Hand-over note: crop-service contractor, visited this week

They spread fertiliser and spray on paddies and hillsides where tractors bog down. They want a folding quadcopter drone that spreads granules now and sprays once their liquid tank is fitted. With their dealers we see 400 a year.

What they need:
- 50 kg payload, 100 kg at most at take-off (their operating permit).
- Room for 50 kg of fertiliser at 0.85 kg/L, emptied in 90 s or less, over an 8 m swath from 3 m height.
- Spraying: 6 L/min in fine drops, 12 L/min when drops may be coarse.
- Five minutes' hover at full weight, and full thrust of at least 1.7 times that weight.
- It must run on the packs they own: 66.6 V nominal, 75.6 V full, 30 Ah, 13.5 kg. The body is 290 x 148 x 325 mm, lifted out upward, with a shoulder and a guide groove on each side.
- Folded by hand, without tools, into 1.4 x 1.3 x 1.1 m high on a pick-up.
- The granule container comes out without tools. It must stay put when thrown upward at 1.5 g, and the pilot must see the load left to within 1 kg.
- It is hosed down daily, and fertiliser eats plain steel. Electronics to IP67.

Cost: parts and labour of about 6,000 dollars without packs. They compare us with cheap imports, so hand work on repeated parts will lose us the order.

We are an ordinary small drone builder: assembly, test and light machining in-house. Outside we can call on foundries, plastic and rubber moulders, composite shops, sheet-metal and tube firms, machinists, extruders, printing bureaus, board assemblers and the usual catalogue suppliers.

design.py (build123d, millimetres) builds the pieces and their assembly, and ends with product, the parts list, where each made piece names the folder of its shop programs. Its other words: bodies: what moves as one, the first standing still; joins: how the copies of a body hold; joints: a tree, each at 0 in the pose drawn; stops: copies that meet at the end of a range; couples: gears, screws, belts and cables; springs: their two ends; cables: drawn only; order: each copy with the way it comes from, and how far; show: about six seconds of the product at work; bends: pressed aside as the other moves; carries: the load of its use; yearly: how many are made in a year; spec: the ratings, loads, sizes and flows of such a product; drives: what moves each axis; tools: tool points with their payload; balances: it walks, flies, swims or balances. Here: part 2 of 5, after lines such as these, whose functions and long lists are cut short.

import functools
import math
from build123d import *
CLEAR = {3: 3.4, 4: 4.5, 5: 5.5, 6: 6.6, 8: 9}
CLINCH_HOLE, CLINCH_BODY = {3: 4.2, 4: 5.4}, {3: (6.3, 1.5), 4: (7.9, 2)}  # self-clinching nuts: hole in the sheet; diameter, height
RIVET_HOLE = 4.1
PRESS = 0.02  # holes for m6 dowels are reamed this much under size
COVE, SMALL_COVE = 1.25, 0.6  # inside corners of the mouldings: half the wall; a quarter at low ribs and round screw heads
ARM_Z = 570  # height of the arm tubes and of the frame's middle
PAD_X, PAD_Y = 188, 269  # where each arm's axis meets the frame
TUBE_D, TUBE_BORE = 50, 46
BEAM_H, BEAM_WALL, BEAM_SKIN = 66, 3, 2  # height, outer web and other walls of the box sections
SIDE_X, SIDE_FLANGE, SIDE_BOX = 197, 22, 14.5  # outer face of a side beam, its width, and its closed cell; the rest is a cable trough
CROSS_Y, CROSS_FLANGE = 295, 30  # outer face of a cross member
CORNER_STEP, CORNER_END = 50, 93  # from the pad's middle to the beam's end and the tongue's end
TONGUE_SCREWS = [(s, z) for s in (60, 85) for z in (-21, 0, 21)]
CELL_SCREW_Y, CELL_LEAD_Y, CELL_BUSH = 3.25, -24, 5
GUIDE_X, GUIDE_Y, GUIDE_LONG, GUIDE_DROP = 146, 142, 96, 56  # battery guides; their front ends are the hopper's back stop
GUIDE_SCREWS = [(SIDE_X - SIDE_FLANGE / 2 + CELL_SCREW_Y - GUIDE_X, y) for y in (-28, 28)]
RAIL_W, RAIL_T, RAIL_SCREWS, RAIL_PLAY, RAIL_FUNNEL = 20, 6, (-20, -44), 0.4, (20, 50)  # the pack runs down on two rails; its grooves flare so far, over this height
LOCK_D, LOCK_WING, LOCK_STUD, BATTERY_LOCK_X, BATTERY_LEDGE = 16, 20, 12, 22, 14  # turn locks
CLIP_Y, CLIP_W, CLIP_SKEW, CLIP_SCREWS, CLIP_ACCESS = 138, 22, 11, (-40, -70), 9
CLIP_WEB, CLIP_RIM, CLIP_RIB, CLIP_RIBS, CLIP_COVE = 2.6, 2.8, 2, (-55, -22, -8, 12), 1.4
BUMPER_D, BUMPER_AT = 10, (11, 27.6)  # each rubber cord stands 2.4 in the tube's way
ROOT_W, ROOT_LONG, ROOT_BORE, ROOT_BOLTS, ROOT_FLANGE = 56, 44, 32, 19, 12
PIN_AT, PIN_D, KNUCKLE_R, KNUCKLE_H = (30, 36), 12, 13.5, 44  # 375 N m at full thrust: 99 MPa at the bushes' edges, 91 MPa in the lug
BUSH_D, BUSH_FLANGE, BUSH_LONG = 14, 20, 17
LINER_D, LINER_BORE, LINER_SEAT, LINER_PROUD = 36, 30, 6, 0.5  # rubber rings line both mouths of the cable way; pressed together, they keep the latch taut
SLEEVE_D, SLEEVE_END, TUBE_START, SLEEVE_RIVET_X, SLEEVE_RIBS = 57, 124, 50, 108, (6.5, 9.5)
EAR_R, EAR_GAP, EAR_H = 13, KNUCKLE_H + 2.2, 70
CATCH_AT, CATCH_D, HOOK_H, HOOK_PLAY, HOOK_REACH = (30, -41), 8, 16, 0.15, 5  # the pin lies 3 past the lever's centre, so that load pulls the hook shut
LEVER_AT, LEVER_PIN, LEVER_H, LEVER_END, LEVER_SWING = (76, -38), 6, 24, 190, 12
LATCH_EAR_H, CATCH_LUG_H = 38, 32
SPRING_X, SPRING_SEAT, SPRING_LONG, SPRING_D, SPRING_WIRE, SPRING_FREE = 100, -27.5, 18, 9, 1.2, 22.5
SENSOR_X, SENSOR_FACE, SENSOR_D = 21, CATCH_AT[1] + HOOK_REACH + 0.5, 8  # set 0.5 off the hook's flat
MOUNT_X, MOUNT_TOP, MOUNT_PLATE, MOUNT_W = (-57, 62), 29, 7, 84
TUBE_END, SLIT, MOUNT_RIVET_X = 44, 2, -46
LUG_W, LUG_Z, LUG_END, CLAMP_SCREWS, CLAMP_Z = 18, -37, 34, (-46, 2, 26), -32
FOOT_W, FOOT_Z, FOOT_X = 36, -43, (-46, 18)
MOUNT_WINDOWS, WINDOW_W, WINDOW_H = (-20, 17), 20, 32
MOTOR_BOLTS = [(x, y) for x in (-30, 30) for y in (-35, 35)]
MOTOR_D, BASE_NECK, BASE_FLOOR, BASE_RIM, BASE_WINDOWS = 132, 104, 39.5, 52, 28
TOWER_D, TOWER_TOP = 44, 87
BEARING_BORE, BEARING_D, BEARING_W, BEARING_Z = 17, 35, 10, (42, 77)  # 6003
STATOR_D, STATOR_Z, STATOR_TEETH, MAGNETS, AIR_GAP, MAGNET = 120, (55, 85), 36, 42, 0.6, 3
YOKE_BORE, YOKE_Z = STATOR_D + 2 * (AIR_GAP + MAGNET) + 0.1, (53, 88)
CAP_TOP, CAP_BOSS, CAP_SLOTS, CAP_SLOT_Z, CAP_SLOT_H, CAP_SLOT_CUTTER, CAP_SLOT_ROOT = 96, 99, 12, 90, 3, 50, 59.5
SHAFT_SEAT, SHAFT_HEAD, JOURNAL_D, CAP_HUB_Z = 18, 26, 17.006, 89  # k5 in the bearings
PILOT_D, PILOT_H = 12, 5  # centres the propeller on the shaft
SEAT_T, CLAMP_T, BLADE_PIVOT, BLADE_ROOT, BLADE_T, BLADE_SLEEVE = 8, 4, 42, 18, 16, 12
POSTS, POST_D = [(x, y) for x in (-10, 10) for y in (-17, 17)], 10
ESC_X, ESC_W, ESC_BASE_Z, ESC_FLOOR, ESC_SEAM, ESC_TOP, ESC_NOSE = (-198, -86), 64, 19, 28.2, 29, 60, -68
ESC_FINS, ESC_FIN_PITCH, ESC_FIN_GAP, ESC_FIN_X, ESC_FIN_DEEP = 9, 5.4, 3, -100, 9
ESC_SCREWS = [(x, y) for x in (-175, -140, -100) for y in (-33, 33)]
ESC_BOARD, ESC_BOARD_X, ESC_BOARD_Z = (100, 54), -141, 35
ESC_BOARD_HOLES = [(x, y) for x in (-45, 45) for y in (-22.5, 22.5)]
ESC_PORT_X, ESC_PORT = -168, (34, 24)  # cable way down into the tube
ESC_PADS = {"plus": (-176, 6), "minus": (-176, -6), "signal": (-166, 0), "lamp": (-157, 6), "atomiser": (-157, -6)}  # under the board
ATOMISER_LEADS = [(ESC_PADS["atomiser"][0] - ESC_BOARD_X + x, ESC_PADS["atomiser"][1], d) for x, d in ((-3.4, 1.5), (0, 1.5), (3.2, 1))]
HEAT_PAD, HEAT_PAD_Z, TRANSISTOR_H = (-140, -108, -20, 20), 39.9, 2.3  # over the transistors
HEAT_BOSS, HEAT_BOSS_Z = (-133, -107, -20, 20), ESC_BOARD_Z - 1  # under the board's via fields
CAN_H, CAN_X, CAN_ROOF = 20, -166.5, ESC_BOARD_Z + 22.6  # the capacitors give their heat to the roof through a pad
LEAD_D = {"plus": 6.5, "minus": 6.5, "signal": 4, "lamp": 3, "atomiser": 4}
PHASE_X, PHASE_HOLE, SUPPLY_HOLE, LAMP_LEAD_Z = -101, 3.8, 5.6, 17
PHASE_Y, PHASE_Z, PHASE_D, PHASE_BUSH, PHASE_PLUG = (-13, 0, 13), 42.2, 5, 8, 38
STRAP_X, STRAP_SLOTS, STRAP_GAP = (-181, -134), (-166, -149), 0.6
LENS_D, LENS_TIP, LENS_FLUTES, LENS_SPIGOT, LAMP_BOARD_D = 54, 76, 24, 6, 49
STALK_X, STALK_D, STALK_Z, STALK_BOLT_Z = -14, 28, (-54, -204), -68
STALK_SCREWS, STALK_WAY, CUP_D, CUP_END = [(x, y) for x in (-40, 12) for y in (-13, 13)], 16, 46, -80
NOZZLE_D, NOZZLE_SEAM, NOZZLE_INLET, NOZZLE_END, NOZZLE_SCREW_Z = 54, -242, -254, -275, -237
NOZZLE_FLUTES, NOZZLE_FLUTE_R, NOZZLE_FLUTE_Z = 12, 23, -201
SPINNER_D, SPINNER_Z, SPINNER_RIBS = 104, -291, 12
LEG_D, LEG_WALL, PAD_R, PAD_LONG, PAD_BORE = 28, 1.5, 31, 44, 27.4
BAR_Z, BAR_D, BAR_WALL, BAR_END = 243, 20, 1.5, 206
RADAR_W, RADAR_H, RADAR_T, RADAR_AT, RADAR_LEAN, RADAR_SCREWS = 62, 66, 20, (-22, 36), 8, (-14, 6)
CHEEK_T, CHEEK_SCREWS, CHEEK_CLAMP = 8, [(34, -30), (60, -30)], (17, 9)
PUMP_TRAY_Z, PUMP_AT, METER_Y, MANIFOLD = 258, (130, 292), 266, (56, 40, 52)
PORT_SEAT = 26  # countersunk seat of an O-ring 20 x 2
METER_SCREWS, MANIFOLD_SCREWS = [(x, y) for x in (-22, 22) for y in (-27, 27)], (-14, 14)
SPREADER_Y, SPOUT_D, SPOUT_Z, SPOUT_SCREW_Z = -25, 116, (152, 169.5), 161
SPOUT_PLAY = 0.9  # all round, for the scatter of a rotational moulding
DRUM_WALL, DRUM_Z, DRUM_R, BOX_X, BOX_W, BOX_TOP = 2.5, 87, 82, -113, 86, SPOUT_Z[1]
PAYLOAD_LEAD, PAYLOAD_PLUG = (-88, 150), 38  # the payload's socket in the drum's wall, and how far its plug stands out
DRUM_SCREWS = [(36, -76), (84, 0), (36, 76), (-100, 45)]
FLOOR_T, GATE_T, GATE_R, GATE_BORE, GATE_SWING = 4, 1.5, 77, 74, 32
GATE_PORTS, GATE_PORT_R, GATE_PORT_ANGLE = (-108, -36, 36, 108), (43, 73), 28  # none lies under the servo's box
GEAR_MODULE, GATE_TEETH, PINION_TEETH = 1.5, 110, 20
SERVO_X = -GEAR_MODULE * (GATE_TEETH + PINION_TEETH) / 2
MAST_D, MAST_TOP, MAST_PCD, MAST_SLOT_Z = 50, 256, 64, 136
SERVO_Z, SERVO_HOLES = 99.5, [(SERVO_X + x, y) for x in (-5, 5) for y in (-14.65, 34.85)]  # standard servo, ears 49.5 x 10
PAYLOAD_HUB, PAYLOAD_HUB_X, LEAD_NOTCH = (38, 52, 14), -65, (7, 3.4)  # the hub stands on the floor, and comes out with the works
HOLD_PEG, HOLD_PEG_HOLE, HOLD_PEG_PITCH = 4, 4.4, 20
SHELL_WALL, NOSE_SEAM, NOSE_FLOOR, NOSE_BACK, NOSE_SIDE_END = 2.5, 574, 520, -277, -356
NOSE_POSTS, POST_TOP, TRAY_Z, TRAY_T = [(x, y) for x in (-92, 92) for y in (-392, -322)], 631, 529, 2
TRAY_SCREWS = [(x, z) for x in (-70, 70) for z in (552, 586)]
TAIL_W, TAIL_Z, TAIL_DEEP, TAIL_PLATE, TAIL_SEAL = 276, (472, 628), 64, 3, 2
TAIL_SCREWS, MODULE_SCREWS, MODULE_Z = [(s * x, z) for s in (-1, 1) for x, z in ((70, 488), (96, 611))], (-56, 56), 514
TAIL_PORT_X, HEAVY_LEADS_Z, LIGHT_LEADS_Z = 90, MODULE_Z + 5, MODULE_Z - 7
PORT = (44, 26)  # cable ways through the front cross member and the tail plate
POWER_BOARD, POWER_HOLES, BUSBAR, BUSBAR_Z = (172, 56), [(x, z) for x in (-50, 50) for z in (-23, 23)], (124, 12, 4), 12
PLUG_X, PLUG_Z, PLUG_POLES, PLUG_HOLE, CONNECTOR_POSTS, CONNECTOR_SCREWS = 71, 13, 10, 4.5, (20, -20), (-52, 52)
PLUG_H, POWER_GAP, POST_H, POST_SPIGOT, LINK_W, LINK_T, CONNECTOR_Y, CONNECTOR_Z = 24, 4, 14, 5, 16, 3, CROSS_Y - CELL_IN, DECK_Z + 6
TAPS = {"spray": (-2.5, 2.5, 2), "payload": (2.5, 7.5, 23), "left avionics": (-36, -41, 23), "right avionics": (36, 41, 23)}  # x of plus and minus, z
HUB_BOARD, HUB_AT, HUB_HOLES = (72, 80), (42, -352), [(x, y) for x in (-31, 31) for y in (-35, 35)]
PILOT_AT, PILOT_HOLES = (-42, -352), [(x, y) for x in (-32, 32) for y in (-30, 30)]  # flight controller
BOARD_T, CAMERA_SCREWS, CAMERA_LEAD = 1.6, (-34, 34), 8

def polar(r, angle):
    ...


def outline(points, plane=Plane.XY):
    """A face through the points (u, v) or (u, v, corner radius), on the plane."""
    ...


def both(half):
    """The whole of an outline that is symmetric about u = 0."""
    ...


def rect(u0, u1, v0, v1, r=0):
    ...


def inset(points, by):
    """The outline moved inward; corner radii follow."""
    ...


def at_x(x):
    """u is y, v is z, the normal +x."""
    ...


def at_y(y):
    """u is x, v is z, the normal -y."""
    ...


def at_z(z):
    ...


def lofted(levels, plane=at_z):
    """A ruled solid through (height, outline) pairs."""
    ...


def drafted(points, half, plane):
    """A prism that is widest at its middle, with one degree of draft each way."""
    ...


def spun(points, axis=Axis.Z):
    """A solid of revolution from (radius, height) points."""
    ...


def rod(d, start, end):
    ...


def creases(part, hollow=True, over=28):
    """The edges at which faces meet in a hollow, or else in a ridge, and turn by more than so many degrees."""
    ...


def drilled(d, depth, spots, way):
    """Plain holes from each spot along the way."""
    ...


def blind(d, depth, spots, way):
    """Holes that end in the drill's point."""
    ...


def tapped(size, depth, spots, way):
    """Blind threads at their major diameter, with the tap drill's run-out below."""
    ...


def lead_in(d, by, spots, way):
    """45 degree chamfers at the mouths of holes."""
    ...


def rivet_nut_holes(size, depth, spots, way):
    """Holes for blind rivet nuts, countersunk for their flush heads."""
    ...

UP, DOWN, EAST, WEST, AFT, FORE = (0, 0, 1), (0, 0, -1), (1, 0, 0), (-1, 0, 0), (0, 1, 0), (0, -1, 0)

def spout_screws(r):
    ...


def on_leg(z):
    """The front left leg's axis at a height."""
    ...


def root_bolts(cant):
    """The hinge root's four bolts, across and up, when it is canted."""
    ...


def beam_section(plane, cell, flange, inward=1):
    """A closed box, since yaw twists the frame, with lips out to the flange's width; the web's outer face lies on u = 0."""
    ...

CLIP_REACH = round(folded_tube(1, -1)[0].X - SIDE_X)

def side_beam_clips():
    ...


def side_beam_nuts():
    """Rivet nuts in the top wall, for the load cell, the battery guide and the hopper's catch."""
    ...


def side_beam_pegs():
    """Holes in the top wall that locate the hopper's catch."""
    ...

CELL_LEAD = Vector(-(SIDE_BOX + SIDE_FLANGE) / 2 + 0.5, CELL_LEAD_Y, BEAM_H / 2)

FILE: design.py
def make_side_beam(hand=1):
    half = PAD_Y - CORNER_STEP
    with BuildPart() as beam:
        extrude(beam_section(at_y(half), SIDE_BOX, SIDE_FLANGE, -1), 2 * half)
        drilled(CLEAR[6], BEAM_WALL, [(0, end * (PAD_Y - s), z) for end in (1, -1) for s, z in TONGUE_SCREWS], WEST)
        drilled(CLEAR[4], BEAM_WALL, side_beam_clips(), WEST)
        drilled(CLIP_ACCESS, BEAM_SKIN, [at - Vector(SIDE_BOX, 0, 0) for at in side_beam_clips()], EAST)
        rivet_nut_holes(4, BEAM_SKIN, side_beam_nuts(), DOWN)
        drilled(HOLD_PEG_HOLE, BEAM_SKIN, side_beam_pegs(), DOWN)
        drilled(CELL_BUSH, BEAM_SKIN, [CELL_LEAD], DOWN)
        if hand < 0:
            mirror(about=Plane.YZ, mode=Mode.REPLACE)
    return beam.part


def clip_screw_holes():
    return [spun([(0, -1), (1.75, -1), (1.6, 14), (0, 14)], Axis((-CLIP_REACH, 0, z), EAST)) for z in CLIP_SCREWS]


def skewed(points):
    """Turned so that the clip's mouth faces the arm as it swings in."""
    return [(*list(Vector(p[0], p[1]).rotate(Axis.Z, CLIP_SKEW))[:2], *p[2:]) for p in points]


BUMPERS = skewed([(BUMPER_AT[0], s * BUMPER_AT[1]) for s in (-1, 1)])


def clip_pockets(plan, seat):
    """The pockets between rim, jaw and ribs on one side of the web, with rounded corners and floors."""
    jaw, end, floor, pockets = seat + CLIP_RIM, BUMPER_AT[0] - BUMPER_D / 2 - CLIP_RIB, at_y(-CLIP_WEB / 2), []
    with BuildSketch(floor) as fields:
        add(outline([p if p[2] > 4 else p[:2] for p in inset(plan, CLIP_RIM)]))
        Circle(jaw, mode=Mode.SUBTRACT)
        add(outline(skewed([(0, -jaw), (end, -jaw), (end, -45), (30, -45), (30, 45), (end, 45), (end, jaw), (0, jaw)])), mode=Mode.SUBTRACT)
        add([outline(rect(-80, -14, z - CLIP_RIB / 2, z + CLIP_RIB / 2)) for z in CLIP_RIBS], mode=Mode.SUBTRACT)
    for field in fields.sketch.faces():
        with BuildPart() as pocket:
            extrude(field, CLIP_W / 2, dir=FORE)
            draft([f for f in pocket.faces() if f.bounding_box().size.Y > 1], floor, -1)
            fillet([e for e in creases(pocket.part, hollow=False) if e.bounding_box().size.Y > 1], CLIP_COVE + 0.2)
            fillet(pocket.edges().group_by(Axis.Y)[-1], CLIP_COVE)
        pockets.append(pocket.part)
    return pockets


def clip_boss(z):
    """Round a screw's hole, blended into the web."""
    with BuildPart() as boss:
        add(rod(8, (-CLIP_REACH, 0, z), (17 - CLIP_REACH, 0, z)))
        extrude(outline(rect(-CLIP_WEB / 2, CLIP_WEB / 2, z - 6, z + 6), at_x(-CLIP_REACH)), 17)
        fillet(creases(boss.part), CLIP_COVE)
    return boss.part


def make_arm_clip():
    half, seat = CLIP_W / 2, TUBE_D / 2 + 0.35
    plan = [(-CLIP_REACH, -84, 2), (-CLIP_REACH + 12, -84, 4), *skewed([(-28, -39, 24), (20, -36, 8), (20, 36, 8), (-28, 37, 8)]), (-CLIP_REACH, -26, 2)]
    with BuildPart() as pockets:
        add(clip_pockets(plan, seat))
        mirror(about=Plane.XZ)
        add([clip_boss(z) for z in CLIP_SCREWS], mode=Mode.SUBTRACT)
    with BuildPart() as clip:
        add(drafted(plan, half, at_y))
        mouth = skewed([(-seat, -seat, seat - 0.1), (40, -seat), (40, seat), (-seat, seat, seat - 0.1)])
        add(lofted([(-half - 1, inset(mouth, -0.5)), (0, mouth), (half + 1, inset(mouth, -0.5))], at_y), mode=Mode.SUBTRACT)
        add([pockets.part, *clip_screw_holes()], mode=Mode.SUBTRACT)
        add([spun([(0, -half - 1), (BUMPER_D / 2 + 0.1, -half - 1), (BUMPER_D / 2 - 0.1, 0), (BUMPER_D / 2 + 0.1, half + 1), (0, half + 1)],
            Axis((x, 0, z), AFT)) for x, z in BUMPERS], mode=Mode.SUBTRACT)
    return clip.part


def guide_section():
    return [(0, -GUIDE_DROP, 1), (3, -GUIDE_DROP, 1), (3, 0, 2), (SIDE_X - GUIDE_X - 4, 0, 1), (SIDE_X - GUIDE_X - 4, 4, 1), (0, 4, 3)]


def make_battery_guide():
    with BuildPart() as guide:
        extrude(outline(guide_section(), at_y(GUIDE_LONG / 2)), GUIDE_LONG)
        drilled(CLEAR[4], 4, [(x, y, 0) for x, y in GUIDE_SCREWS], UP)
        drilled(CLEAR[6], 4, [(BATTERY_LOCK_X, 0, 0)], UP)
        drilled(CLEAR[4], 3, [(0, 0, z) for z in RAIL_SCREWS], EAST)
    return guide.part


def make_battery_rail():
    half = RAIL_W / 2
    with BuildPart() as rail:  # its pointed top leads into the pack's groove
        extrude(outline([(-half, -GUIDE_DROP, 2), (half, -GUIDE_DROP, 2), (half, -14, 8), (0, 6, 3), (-half, -14, 8)]), RAIL_T)
        drilled(4, RAIL_T, [(0, z, 0) for z in RAIL_SCREWS], UP)
    return rail.part


def bent_strip(points, thick, radius, plane, width):
    """Sheet of one thickness along the outer faces given; the metal lies to their left."""
    flat = [Vector(p) for p in points]
    ways = [(b - a).normalized() for a, b in zip(flat, flat[1:])]
    lefts = [Vector(-w.Y, w.X) for w in ways]
    inner = [flat[0] + lefts[0] * thick, *[p + (a + b) * (thick / (1 + a.dot(b))) for p, a, b in zip(flat[1:], lefts, lefts[1:])], flat[-1] + lefts[-1] * thick]
    ends = (0, len(flat) - 1)
    rim = [(p.X, p.Y, 0 if k in ends else radius + thick) for k, p in enumerate(flat)] + [(p.X, p.Y, 0 if k in ends else radius) for k, p in enumerate(reversed(inner))]
    return Solid.extrude(outline(rim, plane), plane.z_dir * width)


def make_avionics_tray():
    with BuildPart() as tray:
        add(bent_strip([(-402, TRAY_Z), (-CROSS_Y, TRAY_Z), (-CROSS_Y, 598)], TRAY_T, 2, at_x(-104), 208))
        for s in (1, -1):
            extrude(outline(rect(s * 88, s * 110, TRAY_Z + 11, 600), at_y(-CROSS_Y + 1)), 5, mode=Mode.SUBTRACT)
        extrude(outline(rect(-PORT[0] / 2, PORT[0] / 2, ARM_Z - PORT[1] / 2, ARM_Z + PORT[1] / 2, 8), at_y(-CROSS_Y)), TRAY_T, mode=Mode.SUBTRACT)
        drilled(CLEAR[5], TRAY_T, [(x, -CROSS_Y, z) for x, z in TRAY_SCREWS], FORE)
        drilled(CLEAR[4], TRAY_T, [(x, y, TRAY_Z) for x, y in NOSE_POSTS], UP)
        drilled(CLINCH_HOLE[3], TRAY_T, [(at[0] + x, at[1] + y, TRAY_Z) for at, holes in ((HUB_AT, HUB_HOLES), (PILOT_AT, PILOT_HOLES)) for x, y in holes], UP)
    return tray.part


def tail_plan():
    return both([(TAIL_W / 2 - 14, TAIL_Z[0], 6), (TAIL_W / 2, TAIL_Z[0] + 18, 6), (TAIL_W / 2, TAIL_Z[1], 8)])


def tail_nuts():
    return TAIL_SCREWS + [(x, MODULE_Z) for x in MODULE_SCREWS]


def make_tail_plate():
    with BuildPart() as plate:
        extrude(outline(tail_plan()), TAIL_PLATE)
        for x in (-TAIL_PORT_X, TAIL_PORT_X):
            extrude(outline(rect(x - PORT[0] / 2, x + PORT[0] / 2, MODULE_Z - PORT[1] / 2, MODULE_Z + PORT[1] / 2, 8)), TAIL_PLATE, mode=Mode.SUBTRACT)
        drilled(CLEAR[6], TAIL_PLATE, [(side * (PAD_X - s), ARM_Z + z, 0) for side in (1, -1) for s, z in TONGUE_SCREWS], UP)
        drilled(CLINCH_HOLE[4], TAIL_PLATE, [(x, z, 0) for x, z in tail_nuts()], UP)
        drilled(CLEAR[3], TAIL_PLATE, [(x, ARM_Z + z, 0) for x, z in POWER_HOLES], UP)
        drilled(12, TAIL_PLATE, [(x, CONNECTOR_Z, 0) for x in CONNECTOR_POSTS], UP)
    return plate.part


def make_tail_gasket():
    with BuildPart() as gasket:  # squeezed by a third; the cover's bosses stop on the plate
        extrude(outline(tail_plan()), TAIL_SEAL + 1)
        extrude(outline(inset(tail_plan(), 4.5)), TAIL_SEAL + 1, mode=Mode.SUBTRACT)
    return gasket.part


@functools.cache
def tail_body(wall=0):
    """Outside of the tail cover, or with a wall its room; z runs aft from the tail plate."""
    crown = both([(TAIL_W / 2 - 38, TAIL_Z[0] + 6, 6), (TAIL_W / 2 - 28, TAIL_Z[0] + 22, 6), (TAIL_W / 2 - 28, TAIL_Z[1] - 6, 8)])
    with BuildPart() as body:
        add(lofted([(0, inset(tail_plan(), wall)), (36 - wall * 0.4, inset(tail_plan(), wall + 1)), (TAIL_DEEP - wall, inset(crown, wall * 0.8))]))
        if wall:
            fillet([e for e in body.edges() if e.bounding_box().size.Z < 0.01 and e.center().Z > 1], COVE)
            well = [(0, 0), (4.6 + wall, 0), (5.7 + wall, TAIL_DEEP - wall, COVE), (8 + wall, TAIL_DEEP - wall), (8 + wall, TAIL_DEEP), (0, TAIL_DEEP)]
        else:
            well = [(0, 3.2), (4.6, 3.2, SMALL_COVE), (5.8, TAIL_DEEP + 1), (0, TAIL_DEEP + 1)]
        add([spun(well, Axis((x, z, 0), UP)) for x, z in TAIL_SCREWS], mode=Mode.SUBTRACT)
    return body.part


def tail_rim_relief():
    """The rim stands off the plate by the gasket's height."""
    with BuildPart() as relief:
        extrude(outline(inset(tail_plan(), -2)), TAIL_SEAL)
        extrude(outline(inset(tail_plan(), 4.5)), TAIL_SEAL, mode=Mode.SUBTRACT)
    return relief.part


def make_tail_cover():
    with BuildPart() as cover:
        add(tail_body())
        add([tail_body(SHELL_WALL), tail_rim_relief()], mode=Mode.SUBTRACT)
        drilled(CLEAR[4], 4, [(x, z, 0) for x, z in TAIL_SCREWS], UP)
    return cover.part


def make_board(size, holes, corner=3, leads=()):
    """A bare circuit board about its middle; leads are the heavy conductors' holes (x, y, diameter)."""
    with BuildPart() as board:
        extrude(outline(rect(-size[0] / 2, size[0] / 2, -size[1] / 2, size[1] / 2, corner)), BOARD_T)
        drilled(3.2, BOARD_T, [(x, y, 0) for x, y in holes], UP)
        for x, y, d in leads:
            drilled(d, BOARD_T, [(x, y, 0)], UP)
    return board.part


def make_power_board():
    return make_board(POWER_BOARD, POWER_HOLES,
        leads=[(x, z, 2) for *poles, z in TAPS.values() for x in poles] + [(u * PLUG_X, v * PLUG_Z + s * PLUG_POLES / 2, PLUG_HOLE) for u in (1, -1) for v in (1, -1) for s in (1, -1)])


def make_hub_board():
    return make_board(HUB_BOARD, HUB_HOLES)


def make_controller_board():
    supply = [(ESC_PADS[pole][0] - ESC_BOARD_X, ESC_PADS[pole][1], SUPPLY_HOLE) for pole in ("plus", "minus")]
    return make_board(ESC_BOARD, ESC_BOARD_HOLES, 5, supply + ATOMISER_LEADS + [(PHASE_X - ESC_BOARD_X, y, PHASE_HOLE) for y in PHASE_Y])


def make_lamp_board():
    with BuildPart() as board:
        add(rod(LAMP_BOARD_D, (0, 0, 0), (0, 0, BOARD_T)))
    return board.part


def make_busbar():
    with BuildPart() as bar:
        extrude(outline(rect(-BUSBAR[0] / 2, BUSBAR[0] / 2, -BUSBAR[1] / 2, BUSBAR[1] / 2, 2)), BUSBAR[2])
        drilled(POST_SPIGOT + 0.1, BUSBAR[2], [(CONNECTOR_POSTS[0], 0, 0)], UP)
    return bar.part


def make_terminal_post():
    with BuildPart() as post:
        r, spigot = BUSBAR[1] / 2, POST_SPIGOT / 2
        add(spun([(0, -3.5), (spigot - 0.4, -3.5), (spigot, -3.1), (spigot, 0), (r, 0), (r, POST_H), (0, POST_H)]))
        tapped(6, 9, [(0, 0, POST_H)], DOWN)
    return post.part


def make_battery_link(pole):
    """From the connector's terminal down to the post on the plus (1) or minus (-1) bar."""
    pitch, half = CONNECTOR_Z - ARM_Z - pole * BUSBAR_Z, LINK_W / 2
    with BuildPart() as link:
        extrude(outline(rect(-half, half, -pitch - half, half, 5)), LINK_T)
        drilled(CLEAR[6], LINK_T, [(0, 0, 0), (0, -pitch, 0)], UP)
    return link.part


def make_pump_tray():
    half, bar_y, low = RADAR_W / 2, -on_leg(BAR_Z).Y, BAR_Z + CHEEK_SCREWS[0][1] - 8
    with BuildPart() as tray:
        add(bent_strip([(half, low), (half, PUMP_TRAY_Z), (-half, PUMP_TRAY_Z), (-half, low)], TRAY_T, 2, at_y(bar_y - 26), bar_y - 26 - PUMP_AT[0] + 24))
        extrude(outline([(100, low - 1), (bar_y - 72, low - 1), (bar_y - 72, low), (bar_y - 112, PUMP_TRAY_Z - 16), (100, PUMP_TRAY_Z - 16)], at_x(-40)), 80,
            mode=Mode.SUBTRACT)
        for s in (1, -1):
            drilled(CLINCH_HOLE[4], TRAY_T, [(s * half, bar_y - u, BAR_Z + v) for u, v in CHEEK_SCREWS], (-s, 0, 0))
        drilled(CLINCH_HOLE[3], TRAY_T, [(x, METER_Y + y, PUMP_TRAY_Z) for x, y in METER_SCREWS], DOWN)
        drilled(CLEAR[4], TRAY_T, [(x, PUMP_AT[0], PUMP_TRAY_Z) for x in MANIFOLD_SCREWS], DOWN)
    return tray.part


def make_manifold():
    long, wide, high = MANIFOLD
    middle = PUMP_AT[1] - PUMP_TRAY_Z
    with BuildPart() as block:
        extrude(outline(rect(-long / 2, long / 2, -wide / 2, wide / 2, 4)), high)
        drilled(18.5, long, [(-long / 2, 0, middle)], EAST)
        drilled(18.5, wide / 2, [(0, wide / 2, middle)], FORE)
        for at, along in (((-long / 2, 0, middle), EAST), ((long / 2, 0, middle), WEST), ((0, wide / 2, middle), FORE)):
            drilled(20, 15 if along != FORE else 12, [at], along)  # M20 x 1.5
            add(spun([(0, 0), (PORT_SEAT / 2, 0), (0, PORT_SEAT / 2)], Axis(at, along)), mode=Mode.SUBTRACT)
        tapped(4, 10, [(x, 0, 0) for x in MANIFOLD_SCREWS], UP)
    return block.part


# ================================================================ arm hinge
def make_hinge_root():
    half, (px, py), (cx, cy) = ROOT_W / 2, PIN_AT, CATCH_AT
    with BuildPart() as root:
        extrude(outline(rect(-half, half, -half, half, 9), at_x(0)), ROOT_LONG)
        for s in (1, -1):
            extrude(outline([(px - EAR_R - 3, 18, 5), (60, 18), (60, 40), (px - EAR_R - 3, 40)], at_z(s * KNUCKLE_H / 2)), s * 20, mode=Mode.SUBTRACT)  # room for the ears
        extrude(outline([(px - KNUCKLE_R, 20), (px + KNUCKLE_R, 20), (px + KNUCKLE_R, py + KNUCKLE_R, KNUCKLE_R), (px - KNUCKLE_R, py + KNUCKLE_R, KNUCKLE_R)],
            at_z(-KNUCKLE_H / 2)), KNUCKLE_H)
        extrude(outline([(cx - 8, -20), (cx - 8, cy - 8, 8), (cx + 8, cy - 8, 8), (cx + 8, -20)], at_z(-CATCH_LUG_H / 2)), CATCH_LUG_H)
        extrude(outline(rect(-60, -half, -HOOK_H / 2 - 0.4, HOOK_H / 2 + 0.4), at_x(0)), ROOT_LONG, mode=Mode.SUBTRACT)
        drilled(ROOT_BORE, ROOT_LONG, [(0, 0, 0)], EAST)
        drilled(LINER_D, LINER_SEAT, [(ROOT_LONG, 0, 0)], WEST)
        lead_in(ROOT_BORE, 1, [(0, 0, 0)], EAST)
        drilled(CLEAR[6], ROOT_LONG, [(0, u, v) for u, v in root_bolts(0)], EAST)
        drilled(11, ROOT_LONG, [(ROOT_FLANGE, u, v) for u, v in root_bolts(0)], EAST)
        drilled(BUSH_D, KNUCKLE_H, [(px, py, -KNUCKLE_H / 2)], UP)
        drilled(CATCH_D - PRESS, CATCH_LUG_H, [(cx, cy, -CATCH_LUG_H / 2)], UP)
        drilled(SENSOR_D, 14, [(SENSOR_X, -half, 0)], AFT)  # M8 x 1
        for s in (1, -1):
            lead_in(BUSH_D, 0.6, [(px, py, s * KNUCKLE_H / 2)], (0, 0, -s))
            lead_in(CATCH_D, 0.4, [(cx, cy, s * CATCH_LUG_H / 2)], (0, 0, -s))
    return root.part


def socket_section():
    """Ribs beside the sleeve: the two ears, two ribs between them, and the two lever lugs."""
    ear, lug, far = (EAR_GAP / 2, EAR_H / 2), (LEVER_H / 2 + 0.3, LATCH_EAR_H / 2), PIN_AT[1] + EAR_R
    with BuildSketch(at_x(PIN_AT[0] - EAR_R)) as section:
        Circle(SLEEVE_D / 2)
        for s in (1, -1):
            add(outline(rect(-4, far, s * ear[0], s * ear[1])))
            add(outline(rect(LEVER_AT[1] - 7.5, 0, s * lug[0], s * lug[1])))
            add(outline(rect(0, far - 4, s * SLEEVE_RIBS[0], s * SLEEVE_RIBS[1])))
    return section.sketch


def make_arm_socket():
    (px, py), (lx, ly), r = PIN_AT, LEVER_AT, SLEEVE_D / 2
    plan = [(ROOT_LONG, -r), (lx - 20, -r, 6.5), (lx - 12, ly - 7.5, 6), (lx + 7.5, ly - 7.5, 7.5), (lx + 7.5, -r, 6.2), (SLEEVE_END, -r), (SLEEVE_END, r),
            (96, r), (84, py + EAR_R, 8),
            (px - EAR_R, py + EAR_R, EAR_R), (px - EAR_R, py - EAR_R, EAR_R), (ROOT_LONG, py - EAR_R)]
    with BuildPart() as socket:
        extrude(socket_section(), SLEEVE_END - px + EAR_R)
        extrude(outline(plan, at_z(-40)), 80, mode=Mode.INTERSECT)
        extrude(outline(rect(0, ROOT_LONG, -EAR_GAP / 2, EAR_GAP / 2), at_y(60)), 60, mode=Mode.SUBTRACT)
        add(spun([(r, 90), (60, 90), (60, SLEEVE_END + 1), (r, SLEEVE_END + 1)], Axis.X), mode=Mode.SUBTRACT)  # the sleeve is turned round
        drilled(TUBE_D + 0.1, SLEEVE_END, [(TUBE_START, 0, 0)], EAST)
        drilled(LINER_D, 10, [(ROOT_LONG, 0, 0)], EAST)
        lead_in(TUBE_D + 0.1, 0.6, [(SLEEVE_END, 0, 0)], WEST)
        drilled(PIN_D, EAR_H, [(px, py, -EAR_H / 2)], UP)
        drilled(LEVER_PIN - PRESS, LATCH_EAR_H, [(lx, ly, -LATCH_EAR_H / 2)], UP)
        drilled(SPRING_D + 1, 5, [(SPRING_X, SPRING_SEAT, 0)], FORE)
        drilled(RIVET_HOLE, SLEEVE_D, [(SLEEVE_RIVET_X, 0, -r)], UP)
        for s in (1, -1):
            lead_in(PIN_D, 0.5, [(px, py, s * EAR_H / 2)], (0, 0, -s))
        lead_in(LEVER_PIN, 0.4, [(lx, ly, LATCH_EAR_H / 2)], DOWN)
    return socket.part


def lever_plan():
    (cx, cy), (lx, ly), r = CATCH_AT, LEVER_AT, CATCH_D / 2
    tip = ly - ((LEVER_END - lx) * math.sin(math.radians(LEVER_SWING)) - (-ly - TUBE_D / 2)) / math.cos(math.radians(LEVER_SWING))  # meets the tube when pressed
    face, throat, heel = cx - r - HOOK_PLAY, cy - r - 0.05, -SLEEVE_D / 2  # the heel rests on the sleeve, so the hook stays ready while the arm is folded
    return [(face, cy + HOOK_REACH), (SENSOR_X - SENSOR_D / 2, cy + HOOK_REACH, 1), (cx - r - 19, cy - 4, 3), (cx - r - 15, cy - 13, 3), (lx, cy - 13, 20),
            (SPRING_X + 10, ly - 13, 30), (150, ly - 13, 40), (LEVER_END, tip - 8, 2), (LEVER_END, tip), (150, ly - 6, 40), (SPRING_X + 10, ly + 1, 10),
            (lx + 14, ly + 1, 4), (lx + 6, ly + 8, 6), (lx - 16, ly + 8, 8), (lx - 21, heel, 1), (lx - 27, heel, 1), (lx - 32, throat, 6), (face, throat, 1.6)]


def lever_waist():
    waist = [(0, HOOK_H / 2), (50, HOOK_H / 2, 6), (58, LEVER_H / 2, 6), (112, LEVER_H / 2, 20), (142, 7, 40), (172, 10, 20), (LEVER_END + 5, 10)]
    return outline(waist + [(p[0], -p[1], *p[2:]) for p in reversed(waist)], at_y(0))

def make_latch_lever():
    with BuildPart() as lever:
        extrude(outline(lever_plan(), at_z(-LEVER_H / 2)), LEVER_H)
        extrude(lever_waist(), 70, mode=Mode.INTERSECT)
        drilled(LEVER_PIN + 0.03, LEVER_H, [(*LEVER_AT, -LEVER_H / 2)], UP)
        drilled(SPRING_D + 1, 20, [(SPRING_X, SPRING_SEAT - SPRING_LONG, 0)], AFT)
    return lever.part


def make_latch_spring():
    with BuildPart() as spring:
        add(spun(rect(SPRING_D / 2 - SPRING_WIRE, SPRING_D / 2, 0, SPRING_LONG)))
    return spring.part


# ================================================================ motor mount and motor
def mount_section():
    r, plate = SLEEVE_D / 2, MOUNT_TOP - MOUNT_PLATE
    with BuildSketch(at_x(MOUNT_X[0])) as section:
        Circle(r)
        add(outline(both([(21, 10), (21, plate, 2), (MOUNT_W / 2, plate, 1), (MOUNT_W / 2, MOUNT_TOP, 1)])))
        add(outline(both([(FOOT_W / 2, FOOT_Z, 1), (FOOT_W / 2, LUG_Z, 1), (LUG_W / 2, LUG_Z, 1), (LUG_W / 2, -20)])))
    return section.sketch


def make_motor_mount():
    r, end = SLEEVE_D / 2, MOUNT_X[1]
    with BuildPart() as mount:
        extrude(mount_section(), end - MOUNT_X[0])
        plan = [(MOUNT_X[0], -MOUNT_W / 2, 8), (38, -MOUNT_W / 2, 8), (49, -r - 1), (end + 1, -r - 1), (end + 1, r + 1), (49, r + 1), (38, MOUNT_W / 2, 8),
            (MOUNT_X[0], MOUNT_W / 2, 8)]
        extrude(outline(plan, at_z(-50)), 90, mode=Mode.INTERSECT)
        underside = [(FOOT_X[1], -50), (FOOT_X[1], LUG_Z + 1, 5.2), (LUG_END + 2, LUG_Z + 1), (LUG_END + 8, -r - 0.5, 6), (end + 1, -r - 0.5), (end + 1, -50)]
        extrude([outline(points, at_y(20)) for points in (underside, rect(MOUNT_X[0] - 10, FOOT_X[0], -60, LUG_Z + 1, 5.2))], 40, mode=Mode.SUBTRACT)  # the foot is shorter than the lug
        add(spun([(r - 0.3, 48), (70, 48), (70, end + 1), (r - 0.3, end + 1)], Axis.X), mode=Mode.SUBTRACT)  # round where it meets the lamp
        drilled(TUBE_D + 0.1, end - MOUNT_X[0], [(MOUNT_X[0], 0, 0)], EAST)
        for x, along in ((MOUNT_X[0], EAST), (end, WEST)):
            lead_in(TUBE_D + 0.1, 0.5, [(x, 0, 0)], along)
        extrude(outline(rect(-SLIT / 2, SLIT / 2, FOOT_Z - 1, -20), at_x(MOUNT_X[0])), end - MOUNT_X[0], mode=Mode.SUBTRACT)
        for x in MOUNT_WINDOWS:
            extrude(outline(rect(x - WINDOW_W / 2, x + WINDOW_W / 2, -WINDOW_H / 2, WINDOW_H / 2, 4), at_y(40)), 80, mode=Mode.SUBTRACT)
        drilled(CLEAR[5], MOUNT_PLATE, [(x, y, MOUNT_TOP) for x, y in MOTOR_BOLTS], DOWN)
        drilled(CLEAR[4], LUG_W / 2, [(x, -LUG_W / 2, CLAMP_Z) for x in CLAMP_SCREWS], AFT)
        drilled(4, LUG_W / 2, [(x, 0, CLAMP_Z) for x in CLAMP_SCREWS], AFT)
        drilled(4, LUG_Z - FOOT_Z, [(x, y, FOOT_Z) for x, y in STALK_SCREWS], UP)
        drilled(STALK_WAY, 24, [(STALK_X, 0, FOOT_Z)], UP)
        drilled(RIVET_HOLE, SLEEVE_D, [(MOUNT_RIVET_X, -r, 0)], AFT)
    return mount.part


def base_window(angle=0):
    inner, outer, half = BASE_NECK / 2 + 1.5, MOTOR_D / 2 - 2, 180 / BASE_WINDOWS - 1.7
    return [(*polar(r, angle + a), 1.7) for r, a in ((inner, -half), (outer, -half), (outer, half), (inner, half))]


def base_profile():
    r, neck, seat = MOTOR_D / 2, BASE_NECK / 2, BEARING_D / 2 - 0.01  # N7 for the 6003 bearings
    low, high = BEARING_Z[0] + BEARING_W, BEARING_Z[1]
    return [(seat + 0.5, BASE_FLOOR - 3), (40, BASE_FLOOR - 3), (40, MOUNT_TOP), (neck, MOUNT_TOP), (neck, 37), (r - 12, 37), (r, 49), (r, BASE_RIM),
            (r - 2, BASE_RIM), (r - 2, 50.5), (r - 13, BASE_FLOOR),
            (TOWER_D / 2 + 2, BASE_FLOOR), (TOWER_D / 2 + 2, STATOR_Z[0]), (TOWER_D / 2, STATOR_Z[0]), (TOWER_D / 2, TOWER_TOP - 0.5),
            (TOWER_D / 2 - 0.5, TOWER_TOP), (seat + 0.5, TOWER_TOP), (seat, TOWER_TOP - 0.5),
            (seat, high), (seat - 2, high), (seat - 2, low), (seat, low), (seat, BASE_FLOOR - 2.5)]


def make_motor_base():
    with BuildPart() as base:
        add(spun(base_profile()))
        extrude([outline(base_window(360 * k / BASE_WINDOWS), at_z(30)) for k in range(BASE_WINDOWS)], 25, mode=Mode.SUBTRACT)
        for x, y in ((60, 22), (13, 60)):
            extrude(outline(rect(-x, x, -y, y), at_z(MOUNT_TOP)), 5.5, mode=Mode.SUBTRACT)  # air passes between the feet
        drilled(5, BASE_FLOOR - MOUNT_TOP, [(x, y, MOUNT_TOP) for x, y in MOTOR_BOLTS], UP)
    return base.part


def make_rotor_yoke():
    with BuildPart() as yoke:
        r, bore, (low, high) = MOTOR_D / 2, YOKE_BORE / 2, YOKE_Z
        add(spun([(bore + 0.4, low), (r - 0.4, low), (r, low + 0.4), (r, high - 0.4), (r - 0.4, high), (bore + 0.4, high), (bore, high - 0.4), (bore, low + 0.4)]))
    return yoke.part


def cap_profile():
    r, spigot, seam, web = MOTOR_D / 2, YOKE_BORE / 2 - 0.02, YOKE_Z[1], CAP_SLOT_Z + CAP_SLOT_H
    return [(SHAFT_SEAT / 2, CAP_HUB_Z), (26, CAP_HUB_Z), (26, web), (61, web), (61, seam - 2.5), (spigot - 0.4, seam - 2.5), (spigot, seam - 2.1), (spigot, seam), (r, seam),
            (r, CAP_TOP - 1), (r - 1, CAP_TOP), (28, CAP_TOP), (28, CAP_BOSS),
            (SHAFT_HEAD / 2 + 0.25, CAP_BOSS), (SHAFT_HEAD / 2 + 0.25, CAP_BOSS - 2.5), (SHAFT_SEAT / 2 + 0.6, CAP_BOSS - 2.5), (SHAFT_SEAT / 2, CAP_BOSS - 3.1)]


def make_rotor_cap():
    with BuildPart() as cap:
        add(spun(cap_profile()))
        drilled(CAP_SLOT_CUTTER, CAP_SLOT_H, [(*polar(CAP_SLOT_ROOT + CAP_SLOT_CUTTER / 2, 360 * k / CAP_SLOTS), CAP_SLOT_Z) for k in range(CAP_SLOTS)], UP)
        drilled(5, 10, [(x, y, CAP_BOSS) for x, y in POSTS], DOWN)
    return cap.part


def make_motor_shaft(grinding=0):
    """The retainer's screw clamps cap, spacers and inner rings against the head."""
    journal, seat, head, foot = JOURNAL_D / 2, SHAFT_SEAT / 2 + 0.02, SHAFT_HEAD / 2, BEARING_Z[0] + 0.3  # 0.04 tight in the cap
    step, pilot, top = CAP_HUB_Z + 0.3, PILOT_D / 2 - 0.01 + grinding, CAP_BOSS + PILOT_H
    with BuildPart() as shaft:
        add(spun([(0, foot), (journal - 0.5, foot), (journal + grinding, foot + 0.5 + grinding), (journal + grinding, step),
                  (seat + grinding, step + 0.5), (seat + grinding, CAP_BOSS - 2.5, 0.5), (head, CAP_BOSS - 2.5), (head, CAP_BOSS - 0.7),
                  (pilot, CAP_BOSS - 0.7, 0.5), (pilot, top - 0.6 - grinding), (PILOT_D / 2 - 0.6, top), (0, top)]))
        tapped(8, 16, [(0, 0, foot)], UP)
    return shaft.part


def make_sleeve(bore, outside, long):
    with BuildPart() as sleeve:
        add(spun(rect(bore / 2, outside / 2, 0, long)))
    return sleeve.part


def make_bearing_spacer():
    bore, end, collar, long = 17.25 / 2, 11, BEARING_D / 2 - 2.3, BEARING_Z[1] - BEARING_Z[0] - BEARING_W
    with BuildPart() as spacer:  # its collar keeps it central in the tower until the shaft is in
        add(spun([(bore, 0), (end, 0), (end, long / 2 - 2), (collar, long / 2 - 2), (collar, long / 2 + 2), (end, long / 2 + 2), (end, long), (bore + 0.5, long), (bore, long - 0.5)]))
    return spacer.part


def make_cap_spacer():
    return make_sleeve(17.25, 22.6, CAP_HUB_Z - TOWER_TOP)


def make_shaft_retainer():
    return make_sleeve(8.5, 22, 3)


def make_blade_sleeve():
    return make_sleeve(8.2, BLADE_SLEEVE, BLADE_T + 2)


def hub_plan():
    end, eye = BLADE_PIVOT + BLADE_ROOT, BLADE_ROOT - 0.5
    return both([(16, -25, 10), (end, -eye + 1, 15), (end, eye - 1, 15), (16, 25, 10)])


def make_blade_plate(thick, pivot):
    with BuildPart() as plate:
        extrude(outline(hub_plan()), thick)
        drilled(CLEAR[5], thick, [(x, y, 0) for x, y in POSTS], UP)
        drilled(pivot, thick, [(s * BLADE_PIVOT, 0, 0) for s in (1, -1)], UP)
    return plate.part


def make_blade_seat():
    with BuildPart() as seat:
        add(make_blade_plate(SEAT_T, 8))
        drilled(PILOT_D, SEAT_T, [(0, 0, 0)], UP)
    return seat.part


def make_blade_clamp():
    return make_blade_plate(CLAMP_T, 8.5)


# ================================================================ speed controller and lamp
def controller_plan(plane, cowl=False):
    """Outline of case, gasket and base, with a lug at each screw."""
    (x0, x1), half, lug = ESC_X, ESC_W / 2, ESC_SCREWS[-1][1] + 5
    side = [(x0, half, 6), *[p for x, _ in ESC_SCREWS[::2] for p in ((x - 7, half, 3.2), (x - 4.5, lug, 4), (x + 4.5, lug, 4), (x + 7, half, 3.2))], (x1, half, 4)]
    side += [(x1, 20, 3.2), (ESC_NOSE, 20, 1.5)] if cowl else []
    return outline(side + [(x, -y, r) for x, y, r in reversed(side)], plane)


def controller_room():
    return rect(ESC_X[0] + 3, ESC_X[1] - 3, 3 - ESC_W / 2, ESC_W / 2 - 3, 4)


def make_controller_case():
    (x0, x1), half, board_top = ESC_X, ESC_W / 2, ESC_BOARD_Z + BOARD_T
    with BuildPart() as case:
        extrude(outline([(x0, -half, 6), (x1, -half, 4), (x1, half, 4), (x0, half, 6)], at_z(ESC_SEAM)), ESC_TOP - ESC_SEAM)
        extrude(outline([(x0 - 1, 20), (x1 + 1, 20), (x1 + 1, 50), (x1 - 9, ESC_TOP), (x0 + 13, ESC_TOP), (x0 - 1, 46)], at_y(40)), 80, mode=Mode.INTERSECT)
        extrude(outline(both([(half + 1, 20), (half + 1, ESC_TOP - 6), (half - 5, ESC_TOP)]), at_x(x0 - 1)), 120, mode=Mode.INTERSECT)
        extrude(controller_plan(at_z(ESC_SEAM), cowl=True), 13)
        cowl = [(x1 - 1, 26), (x1, 26), (x1, 20, 3.2), (ESC_NOSE, 20, 1.5)]
        extrude(outline([*cowl, *[(p[0], -p[1], *p[2:]) for p in reversed(cowl)]], at_z(ESC_SEAM)), 21)  # over the phase leads
        for k in range(ESC_FINS):
            x = ESC_FIN_X - k * ESC_FIN_PITCH
            extrude(outline(rect(x - ESC_FIN_GAP / 2, x + ESC_FIN_GAP / 2, -40, 40), at_z(ESC_TOP)), -ESC_FIN_DEEP, mode=Mode.SUBTRACT)
        extrude(outline(controller_room(), at_z(ESC_SEAM)), board_top - ESC_SEAM, mode=Mode.SUBTRACT)
        waist = [(x0 + 3, -17, 4), (x0 + 17, -17, 3), (x0 + 17, 3 - half, 4), (x1 - 15, 3 - half, 4), (x1 - 15, -17, 3), (x1 - 3, -17, 4)]
        extrude(outline(waist + [(x, -y, r) for x, y, r in reversed(waist)], at_z(board_top)), 47.5 - board_top, mode=Mode.SUBTRACT)
        extrude(outline(rect(x0 + 17, -149, -24, 24, 4), at_z(47)), CAN_ROOF - 47, mode=Mode.SUBTRACT)  # room for the capacitors
        extrude(outline(rect(*HEAT_PAD, 3), at_z(HEAT_PAD_Z)), 47.5 - HEAT_PAD_Z)  # heat passes from the transistors to this pad
        tapped(3, 6, [(ESC_BOARD_X + x, y, board_top) for x, y in ESC_BOARD_HOLES], UP)
        tapped(4, 8, [(x, y, ESC_SEAM) for x, y in ESC_SCREWS], UP)
        drilled(PHASE_BUSH, 24, [(ESC_NOSE, y, PHASE_Z) for y in PHASE_Y], WEST)
    return case.part


def cable_port(plane):
    return outline(rect(ESC_PORT_X - ESC_PORT[0] / 2, ESC_PORT_X + ESC_PORT[0] / 2, -ESC_PORT[1] / 2, ESC_PORT[1] / 2, 8), plane)


def make_controller_base():
    with BuildPart() as base:
        extrude(controller_plan(at_z(ESC_BASE_Z)), ESC_FLOOR - ESC_BASE_Z)
        extrude(outline(rect(*HEAT_BOSS, 3), at_z(ESC_FLOOR)), HEAT_BOSS_Z - ESC_FLOOR)  # takes the heat that comes through the board
        drilled(TUBE_D, ESC_X[1] - ESC_X[0], [(ESC_X[0], 0, 0)], EAST)  # saddle on the arm tube
        extrude(cable_port(at_z(0)), 40, mode=Mode.SUBTRACT)
        drilled(CLEAR[4], 20, [(x, y, ESC_FLOOR) for x, y in ESC_SCREWS], DOWN)
    return base.part


def gasket_leads(atomiser):
    return [(*ESC_PADS[name], d - 0.5) for name, d in LEAD_D.items() if atomiser or name != "atomiser"]


def make_controller_gasket(atomiser=False):
    with BuildPart() as gasket:  # squeezed to 0.8; it closes the cable port too, and its holes stretch round the leads
        extrude(controller_plan(at_z(0)), 1)
        extrude(outline(inset(rect(*HEAT_BOSS, 3), -0.6)), 1, mode=Mode.SUBTRACT)
        drilled(4.3, 1, [(x, y, 0) for x, y in ESC_SCREWS], UP)
        for x, y, d in gasket_leads(atomiser):
            drilled(d, 1, [(x, y, 0)], UP)
    return gasket.part


def strap_section():
    r, top = TUBE_D / 2, ESC_BASE_Z - STRAP_GAP
    with BuildSketch(at_x(STRAP_X[0])) as section:
        add(outline(both([(r + 3, -r - 3, r + 2.9), (r + 3, top - 5, 1), (ESC_W / 2 + 6, top - 5, 1), (ESC_W / 2 + 6, top, 1)])))
        add(outline(rect(-9, 9, -r - 7, -r, 1.5)))
        add(outline(rect(-r, r, -r, 60, r - 0.01)), mode=Mode.SUBTRACT)
    return section.sketch


def make_controller_strap():
    with BuildPart() as strap:
        extrude(strap_section(), STRAP_X[1] - STRAP_X[0])
        for x in STRAP_SLOTS:
            extrude(outline(rect(x - 3.5, x + 3.5, -21, 11, 3.4), at_y(40)), 80, mode=Mode.SUBTRACT)
        drilled(CLEAR[4], 6, [(x, y, ESC_BASE_Z) for x, y in ESC_SCREWS[:4]], DOWN)
    return strap.part


def lens_room():
    r, high = TUBE_D / 2 - 2, LENS_TIP - MOUNT_X[1]
    return spun([(0, -LENS_SPIGOT), (r, -LENS_SPIGOT), (r - 0.3, high - 2.5, 4), (16, high - 2.5), (12, high - 3.6), (12, high - 2.5), (8, high - 3.6),
        (8, high - 2.5), (0, high - 3.8)])


def make_lamp_lens():
    r, high, spigot = LENS_D / 2, LENS_TIP - MOUNT_X[1], TUBE_D / 2 - 0.05
    with BuildPart() as lens:
        add(spun([(0, -LENS_SPIGOT), (spigot - 0.1, -LENS_SPIGOT), (spigot, 0), (r, 0), (r - 0.8, high, 6), (0, high)]))
        add([spun([(0, 2), (1.5, 2), (1.7, high + 1), (0, high + 1)], Axis((*polar(r + 0.5, 360 * k / LENS_FLUTES), 0), UP)) for k in range(LENS_FLUTES)], mode=Mode.SUBTRACT)
        add(lens_room(), mode=Mode.SUBTRACT)
    return lens.part


# ================================================================ atomiser (about the stalk's axis)
def make_stalk_bracket():
    with BuildPart() as bracket:
        extrude(outline(rect(-42, 50, -CUP_D / 2, CUP_D / 2, 10), at_z(FOOT_Z)), -6)
        add(rod(CUP_D, (0, 0, FOOT_Z), (0, 0, CUP_END)))
        for s in (1, -1):
            extrude(outline(rect(-30, 30, s * 22, s * 30), at_z(FOOT_Z - 6)), -40, mode=Mode.SUBTRACT)
            drilled(5, 10, [(0, s * 22, STALK_BOLT_Z)], (0, -s, 0))
        drilled(STALK_D + 0.2, 40, [(0, 0, STALK_Z[0])], DOWN)
        lead_in(STALK_D + 0.2, 0.5, [(0, 0, CUP_END)], UP)
        drilled(STALK_WAY, 20, [(0, 0, FOOT_Z)], DOWN)
        drilled(CLEAR[4], 6, [(x - STALK_X, y, FOOT_Z) for x, y in STALK_SCREWS], DOWN)
    return bracket.part


def make_stalk():
    with BuildPart() as stalk:
        add(spun(rect(STALK_D / 2 - LEG_WALL, STALK_D / 2, *STALK_Z)))
        drilled(CLEAR[5], 40, [(0, -20, STALK_BOLT_Z)], AFT)
        extrude(outline(rect(-5.5, 5.5, -128, -82, 5.4), at_x(0)), 20, mode=Mode.SUBTRACT)  # the hose comes out here
    return stalk.part


def nozzle_screws(r):
    return [((*polar(r, a), NOZZLE_SCREW_Z), (*polar(-1, a), 0)) for a in (60, 180, 300)]


def nozzle_flutes():
    return [(*polar(NOZZLE_FLUTE_R, 360 * (k + 0.5) / NOZZLE_FLUTES), NOZZLE_FLUTE_Z) for k in range(NOZZLE_FLUTES)]


def make_nozzle_cap():
    r, top = NOZZLE_D / 2, STALK_Z[1]
    with BuildPart() as cap:
        add(spun([(STALK_D / 2 + 0.5, top + 16), (STALK_D / 2 + 2, top + 16), (r, top + 1, 6), (r, NOZZLE_SEAM + 0.5), (r - 0.5, NOZZLE_SEAM),
                  (23.5, NOZZLE_SEAM), (23, NOZZLE_SEAM + 0.5), (23, top - 3), (11, top - 3), (11, top),
                  (STALK_D / 2 + 0.05, top), (STALK_D / 2 + 0.05, top + 15.5)]))
        for at, along in nozzle_screws(r):
            drilled(CLEAR[3], 5, [at], along)
        drilled(4, 20, nozzle_flutes(), UP)
    return cap.part


def make_nozzle_body():
    with BuildPart() as body:
        add(spun([(3.5, NOZZLE_SEAM), (18.5, NOZZLE_SEAM), (18.5, NOZZLE_SEAM + 10), (22.45, NOZZLE_SEAM + 10), (22.95, NOZZLE_SEAM + 9.5),
                  (22.95, NOZZLE_SEAM), (25, NOZZLE_SEAM), (25, NOZZLE_END + 9), (19, NOZZLE_END + 5), (19, NOZZLE_END),
                  (16, NOZZLE_END), (16, NOZZLE_SEAM - 4), (3.5, NOZZLE_SEAM - 4)]))
        drilled(CLEAR[3], 4, [(*polar(12.5, 45 + 90 * k), NOZZLE_SEAM) for k in range(4)], DOWN)
        for at, along in nozzle_screws(23):
            drilled(3, 5, [at], along)
        drilled(16, 5, [(23.5, 0, NOZZLE_INLET)], EAST)
        drilled(10, 10, [(23.5, 0, NOZZLE_INLET)], WEST)  # M10 x 1 inlet
    return body.part


def make_spinner():
    r, z = SPINNER_D / 2, SPINNER_Z
    with BuildPart() as seat:  # for the 6 mm shaft with its flat
        add(spun([(0, z - 2), (3.02, z - 2), (3.14, z + 8), (0, z + 8)]))
        extrude(outline([(2.52, z - 2), (6, z - 2), (6, z + 8), (2.64, z + 8)], at_y(5)), 10, mode=Mode.SUBTRACT)
    with BuildPart() as disc:
        add(spun([(1.75, z - 5), (8, z - 5), (30, z), (r, z), (r, z + 2), (29.8, z + 2), (7.8, z - 3), (5.3, z - 3), (5.1, z + 7), (1.6, z + 7)]))
        with PolarLocations(0, SPINNER_RIBS):
            add(Solid.extrude(outline(rect(31, r - 1, -0.75, 0.75), at_z(z + 2)), (0, 0, 2.5)))
        add(seat.part, mode=Mode.SUBTRACT)
    return disc.part


def make_spinner_cover():
    r, z = SPINNER_D / 2, SPINNER_Z + 4.5
    with BuildPart() as cover:
        add(spun([(30, z), (r, z), (r, z + 1.8), (30.8, z + 1.8, 2), (21, z + 9.5), (19, z + 9.5), (19, z + 8.7)]))
    return cover.part


def shaft_end(d, flat, start, end, flat_start, flat_end):
    """A round shaft along z with a flat toward +x."""
    with BuildPart() as shaft:
        add(rod(d, (0, 0, start), (0, 0, end)))
        extrude(outline(rect(flat - d / 2, d, -d, d), at_z(flat_start)), flat_end - flat_start, mode=Mode.SUBTRACT)
    return shaft.part


# ================================================================ spreader (about its own axis)
@functools.cache
def drum_body(wall=0):
    """Outside of the drum, or with a wall its two rooms: granules, and the servo's box."""
    top, collar, half = SPOUT_Z[1], SPOUT_D / 2 + SPOUT_PLAY + 3.2, BOX_W / 2
    plan = inset(rect(BOX_X, -30, -half, half, 5 + wall / 2), wall)
    box = lofted([(DRUM_Z, plan), (BOX_TOP - wall, inset(plan, 1.2))])
    with BuildPart() as body:
        if wall:
            cone = spun([(0, DRUM_Z), (DRUM_R - wall, DRUM_Z), (collar - 2.8, top - 17), (collar - 3.2, top), (0, top)])
            partition = lofted([(DRUM_Z, rect(-61.6, -59.8, -90, 90)), (top, rect(-63, -58.4, -90, 90))])
            for room in [*(cone - partition).solids(), *(box - partition).solids()]:
                add(room.fillet(COVE, [e for e in creases(room, hollow=False) if DRUM_Z + 1 < e.center().Z < top - 1]))
            half, high = LEAD_NOTCH[0] / 2, DRUM_Z + LEAD_NOTCH[1]
            extrude(outline([(-half - 0.1, DRUM_Z), (half + 0.1, DRUM_Z), (half, high, 1.4), (-half, high, 1.4)], at_x(-64)), 7)  # closes over the motors' leads
            add([spun([(0, DRUM_Z), (1.6, DRUM_Z), (1.2, DRUM_Z + 23.5, SMALL_COVE), (0, DRUM_Z + 23.5)], Axis((x, y, 0), UP)) for x, y in DRUM_SCREWS])
        else:
            add([spun([(0, DRUM_Z), (DRUM_R + 3, DRUM_Z), (DRUM_R + 3, DRUM_Z + 2.5), (DRUM_R - 0.7, DRUM_Z + 2.5), (collar, top - 16), (collar - 0.3, top), (0, top)]), box])
            add([spun([(0, DRUM_Z), (4.4, DRUM_Z), (3.9, DRUM_Z + 26), (0, DRUM_Z + 26)], Axis((x, y, 0), UP)) for x, y in DRUM_SCREWS])
            fillet(creases(body.part), COVE)
    return body.part


def drum_holes():
    """Drilled after moulding: diameter, mouth, direction, depth. Spout screws and the payload's socket."""
    screws = [(CLEAR[4], Vector(at) - Vector(0, SPREADER_Y, 0), Vector(along), 9) for at, along in spout_screws(SPOUT_D / 2 + SPOUT_PLAY + 5)]
    return screws + [(12, Vector(PAYLOAD_LEAD[0], BOX_W / 2 + 1, PAYLOAD_LEAD[1]), Vector(FORE), 8)]


def make_drum(drill=True):
    with BuildPart() as drum:
        add(drum_body())
        add(drum_body(DRUM_WALL), mode=Mode.SUBTRACT)
        for d, at, along, depth in drum_holes() if drill else ():
            drilled(d, depth, [at], along)
    return drum.part


def gate_ports(turn):
    half, (inner, outer) = GATE_PORT_ANGLE / 2, GATE_PORT_R
    return [outline([(*polar(r, turn + at + a), 3) for r, a in ((inner, -half), (outer, -half), (outer, half), (inner, half))]) for at in GATE_PORTS]


def mast_screws():
    return [polar(MAST_PCD / 2, 60 + 120 * k) for k in range(3)]


def make_drum_floor():
    with BuildPart() as floor:
        with BuildSketch():
            Circle(DRUM_R + 8)
            add(outline(rect(BOX_X - 1, 0, -BOX_W / 2 - 1, BOX_W / 2 + 8, 6)))
            add(gate_ports(0), mode=Mode.SUBTRACT)
        extrude(amount=FLOOR_T)
        drilled(22.2, FLOOR_T, [(0, 0, 0), (SERVO_X, 0, 0)], UP)
        drilled(CLEAR[3], FLOOR_T, [(*polar(14, 45 + 90 * k), 0) for k in range(4)], UP)
        drilled(CLEAR[4], FLOOR_T, [(x, y, 0) for x, y in mast_screws()], UP)
        drilled(4, FLOOR_T, [(x, y, 0) for x, y in DRUM_SCREWS], UP)
        drilled(3, FLOOR_T, [(x, y, 0) for x, y in SERVO_HOLES], UP)
    return floor.part


def gear_tooth(teeth, angle):
    """One involute tooth, 20 degree pressure angle, thinned 0.2 for backlash."""
    pitch = GEAR_MODULE * teeth / 2
    base, root, tip = pitch * math.cos(math.radians(20)), pitch - 1.25 * GEAR_MODULE, pitch + GEAR_MODULE

    def involute(r):
        return math.tan(math.acos(base / r)) - math.acos(base / r)

    def flank(r, side):
        return polar(r, angle + side * math.degrees((math.pi * GEAR_MODULE / 2 - 0.2) / (2 * pitch) + involute(pitch) - involute(max(r, base))))

    start = max(root, base)
    with BuildSketch() as tooth:
        with BuildLine():
            for side in (1, -1):
                ThreePointArc(*[flank(r, side) for r in (start, pitch, tip)])
            Line(flank(tip, 1), flank(tip, -1))
            Polyline(flank(start, 1), flank(root - 1, 1), flank(root - 1, -1), flank(start, -1))
        make_face()
    return tooth.sketch


def make_gate():
    step, root = 360 / GATE_TEETH, GEAR_MODULE * (GATE_TEETH / 2 - 1.25)
    with BuildPart() as gate:
        with BuildSketch():
            Circle(root)
            add(outline([(0, 0), polar(150, 180 - 12.7 * step), polar(150, 180 + 2.7 * step)]), mode=Mode.INTERSECT)
            Circle(GATE_R)
            add([gear_tooth(GATE_TEETH, 180 + k * step) for k in range(-12, 3)])
            add(gate_ports(-GATE_SWING), mode=Mode.SUBTRACT)
            Circle(GATE_BORE / 2, mode=Mode.SUBTRACT)
        extrude(amount=GATE_T)
    return gate.part


def make_gate_pinion():
    with BuildPart() as pinion:
        with BuildSketch():
            Circle(GEAR_MODULE * (PINION_TEETH / 2 - 1.25))
            add([gear_tooth(PINION_TEETH, 360 * (k + 0.5) / PINION_TEETH) for k in range(PINION_TEETH)])
        extrude(amount=3)
        drilled(CLEAR[3], 3, [(0, s * 7, 0) for s in (1, -1)], UP)
    return pinion.part


def make_gate_retainer():
    journal = GATE_BORE / 2 - 0.15
    with BuildPart() as ring:
        add(spun([(22, 0), (41, 0), (41, 2.5), (journal, 2.5), (journal, 4.1), (journal - 0.4, 4.5), (22, 4.5)]))
        drilled(CLEAR[4], 4.5, [(x, y, 0) for x, y in mast_screws()], UP)
    return ring.part


def make_mast_foot():
    bore = MAST_D / 2 + 0.05
    with BuildPart() as foot:
        add(spun([(bore, 0), (38, 0), (38, 7), (bore + 2.5, 7), (bore + 2.5, 20), (bore + 0.5, 20), (bore, 19.5)]))
        drilled(4, 7, [(x, y, 0) for x, y in mast_screws()], UP)
    return foot.part


def make_mast():
    with BuildPart() as mast:
        add(spun(rect(MAST_D / 2 - 1.5, MAST_D / 2, DRUM_Z, MAST_TOP)))
        extrude(outline(rect(-5.5, 5.5, MAST_SLOT_Z - 12, MAST_SLOT_Z + 12, 5.4), at_x(0)), -30, mode=Mode.SUBTRACT)
    return mast.part


def make_mast_cap():
    spigot = MAST_D / 2 - 1.55
    with BuildPart() as cap:
        add(spun([(8.05, 0), (20, 0), (20, -8), (spigot - 0.5, -8), (spigot, -7.5), (spigot, 0), (MAST_D / 2, 0), (MAST_D / 2, 2), (MAST_D / 2 - 1, 3), (8.05, 3)]))
        drilled(CLEAR[3], 3, [(*polar(11, 45 + 90 * k), 0) for k in range(4)], UP)
    return cap.part


def make_stirrer():
    with BuildPart() as umbrella:
        add(spun([(0, 0), (27, 0), (27, 10), (2, 26), (0, 26)]))
        drilled(6, 11, [(0, 0, 0)], UP)
        drilled(4, 27, [(0, 0, 5)], EAST)
        blind(6, 14, [(27, 0, 5)], WEST)
        for s in (1, -1):
            blind(5 - PRESS, 16, [(0, s * 27, 5)], (0, -s, 0))
    return umbrella.part
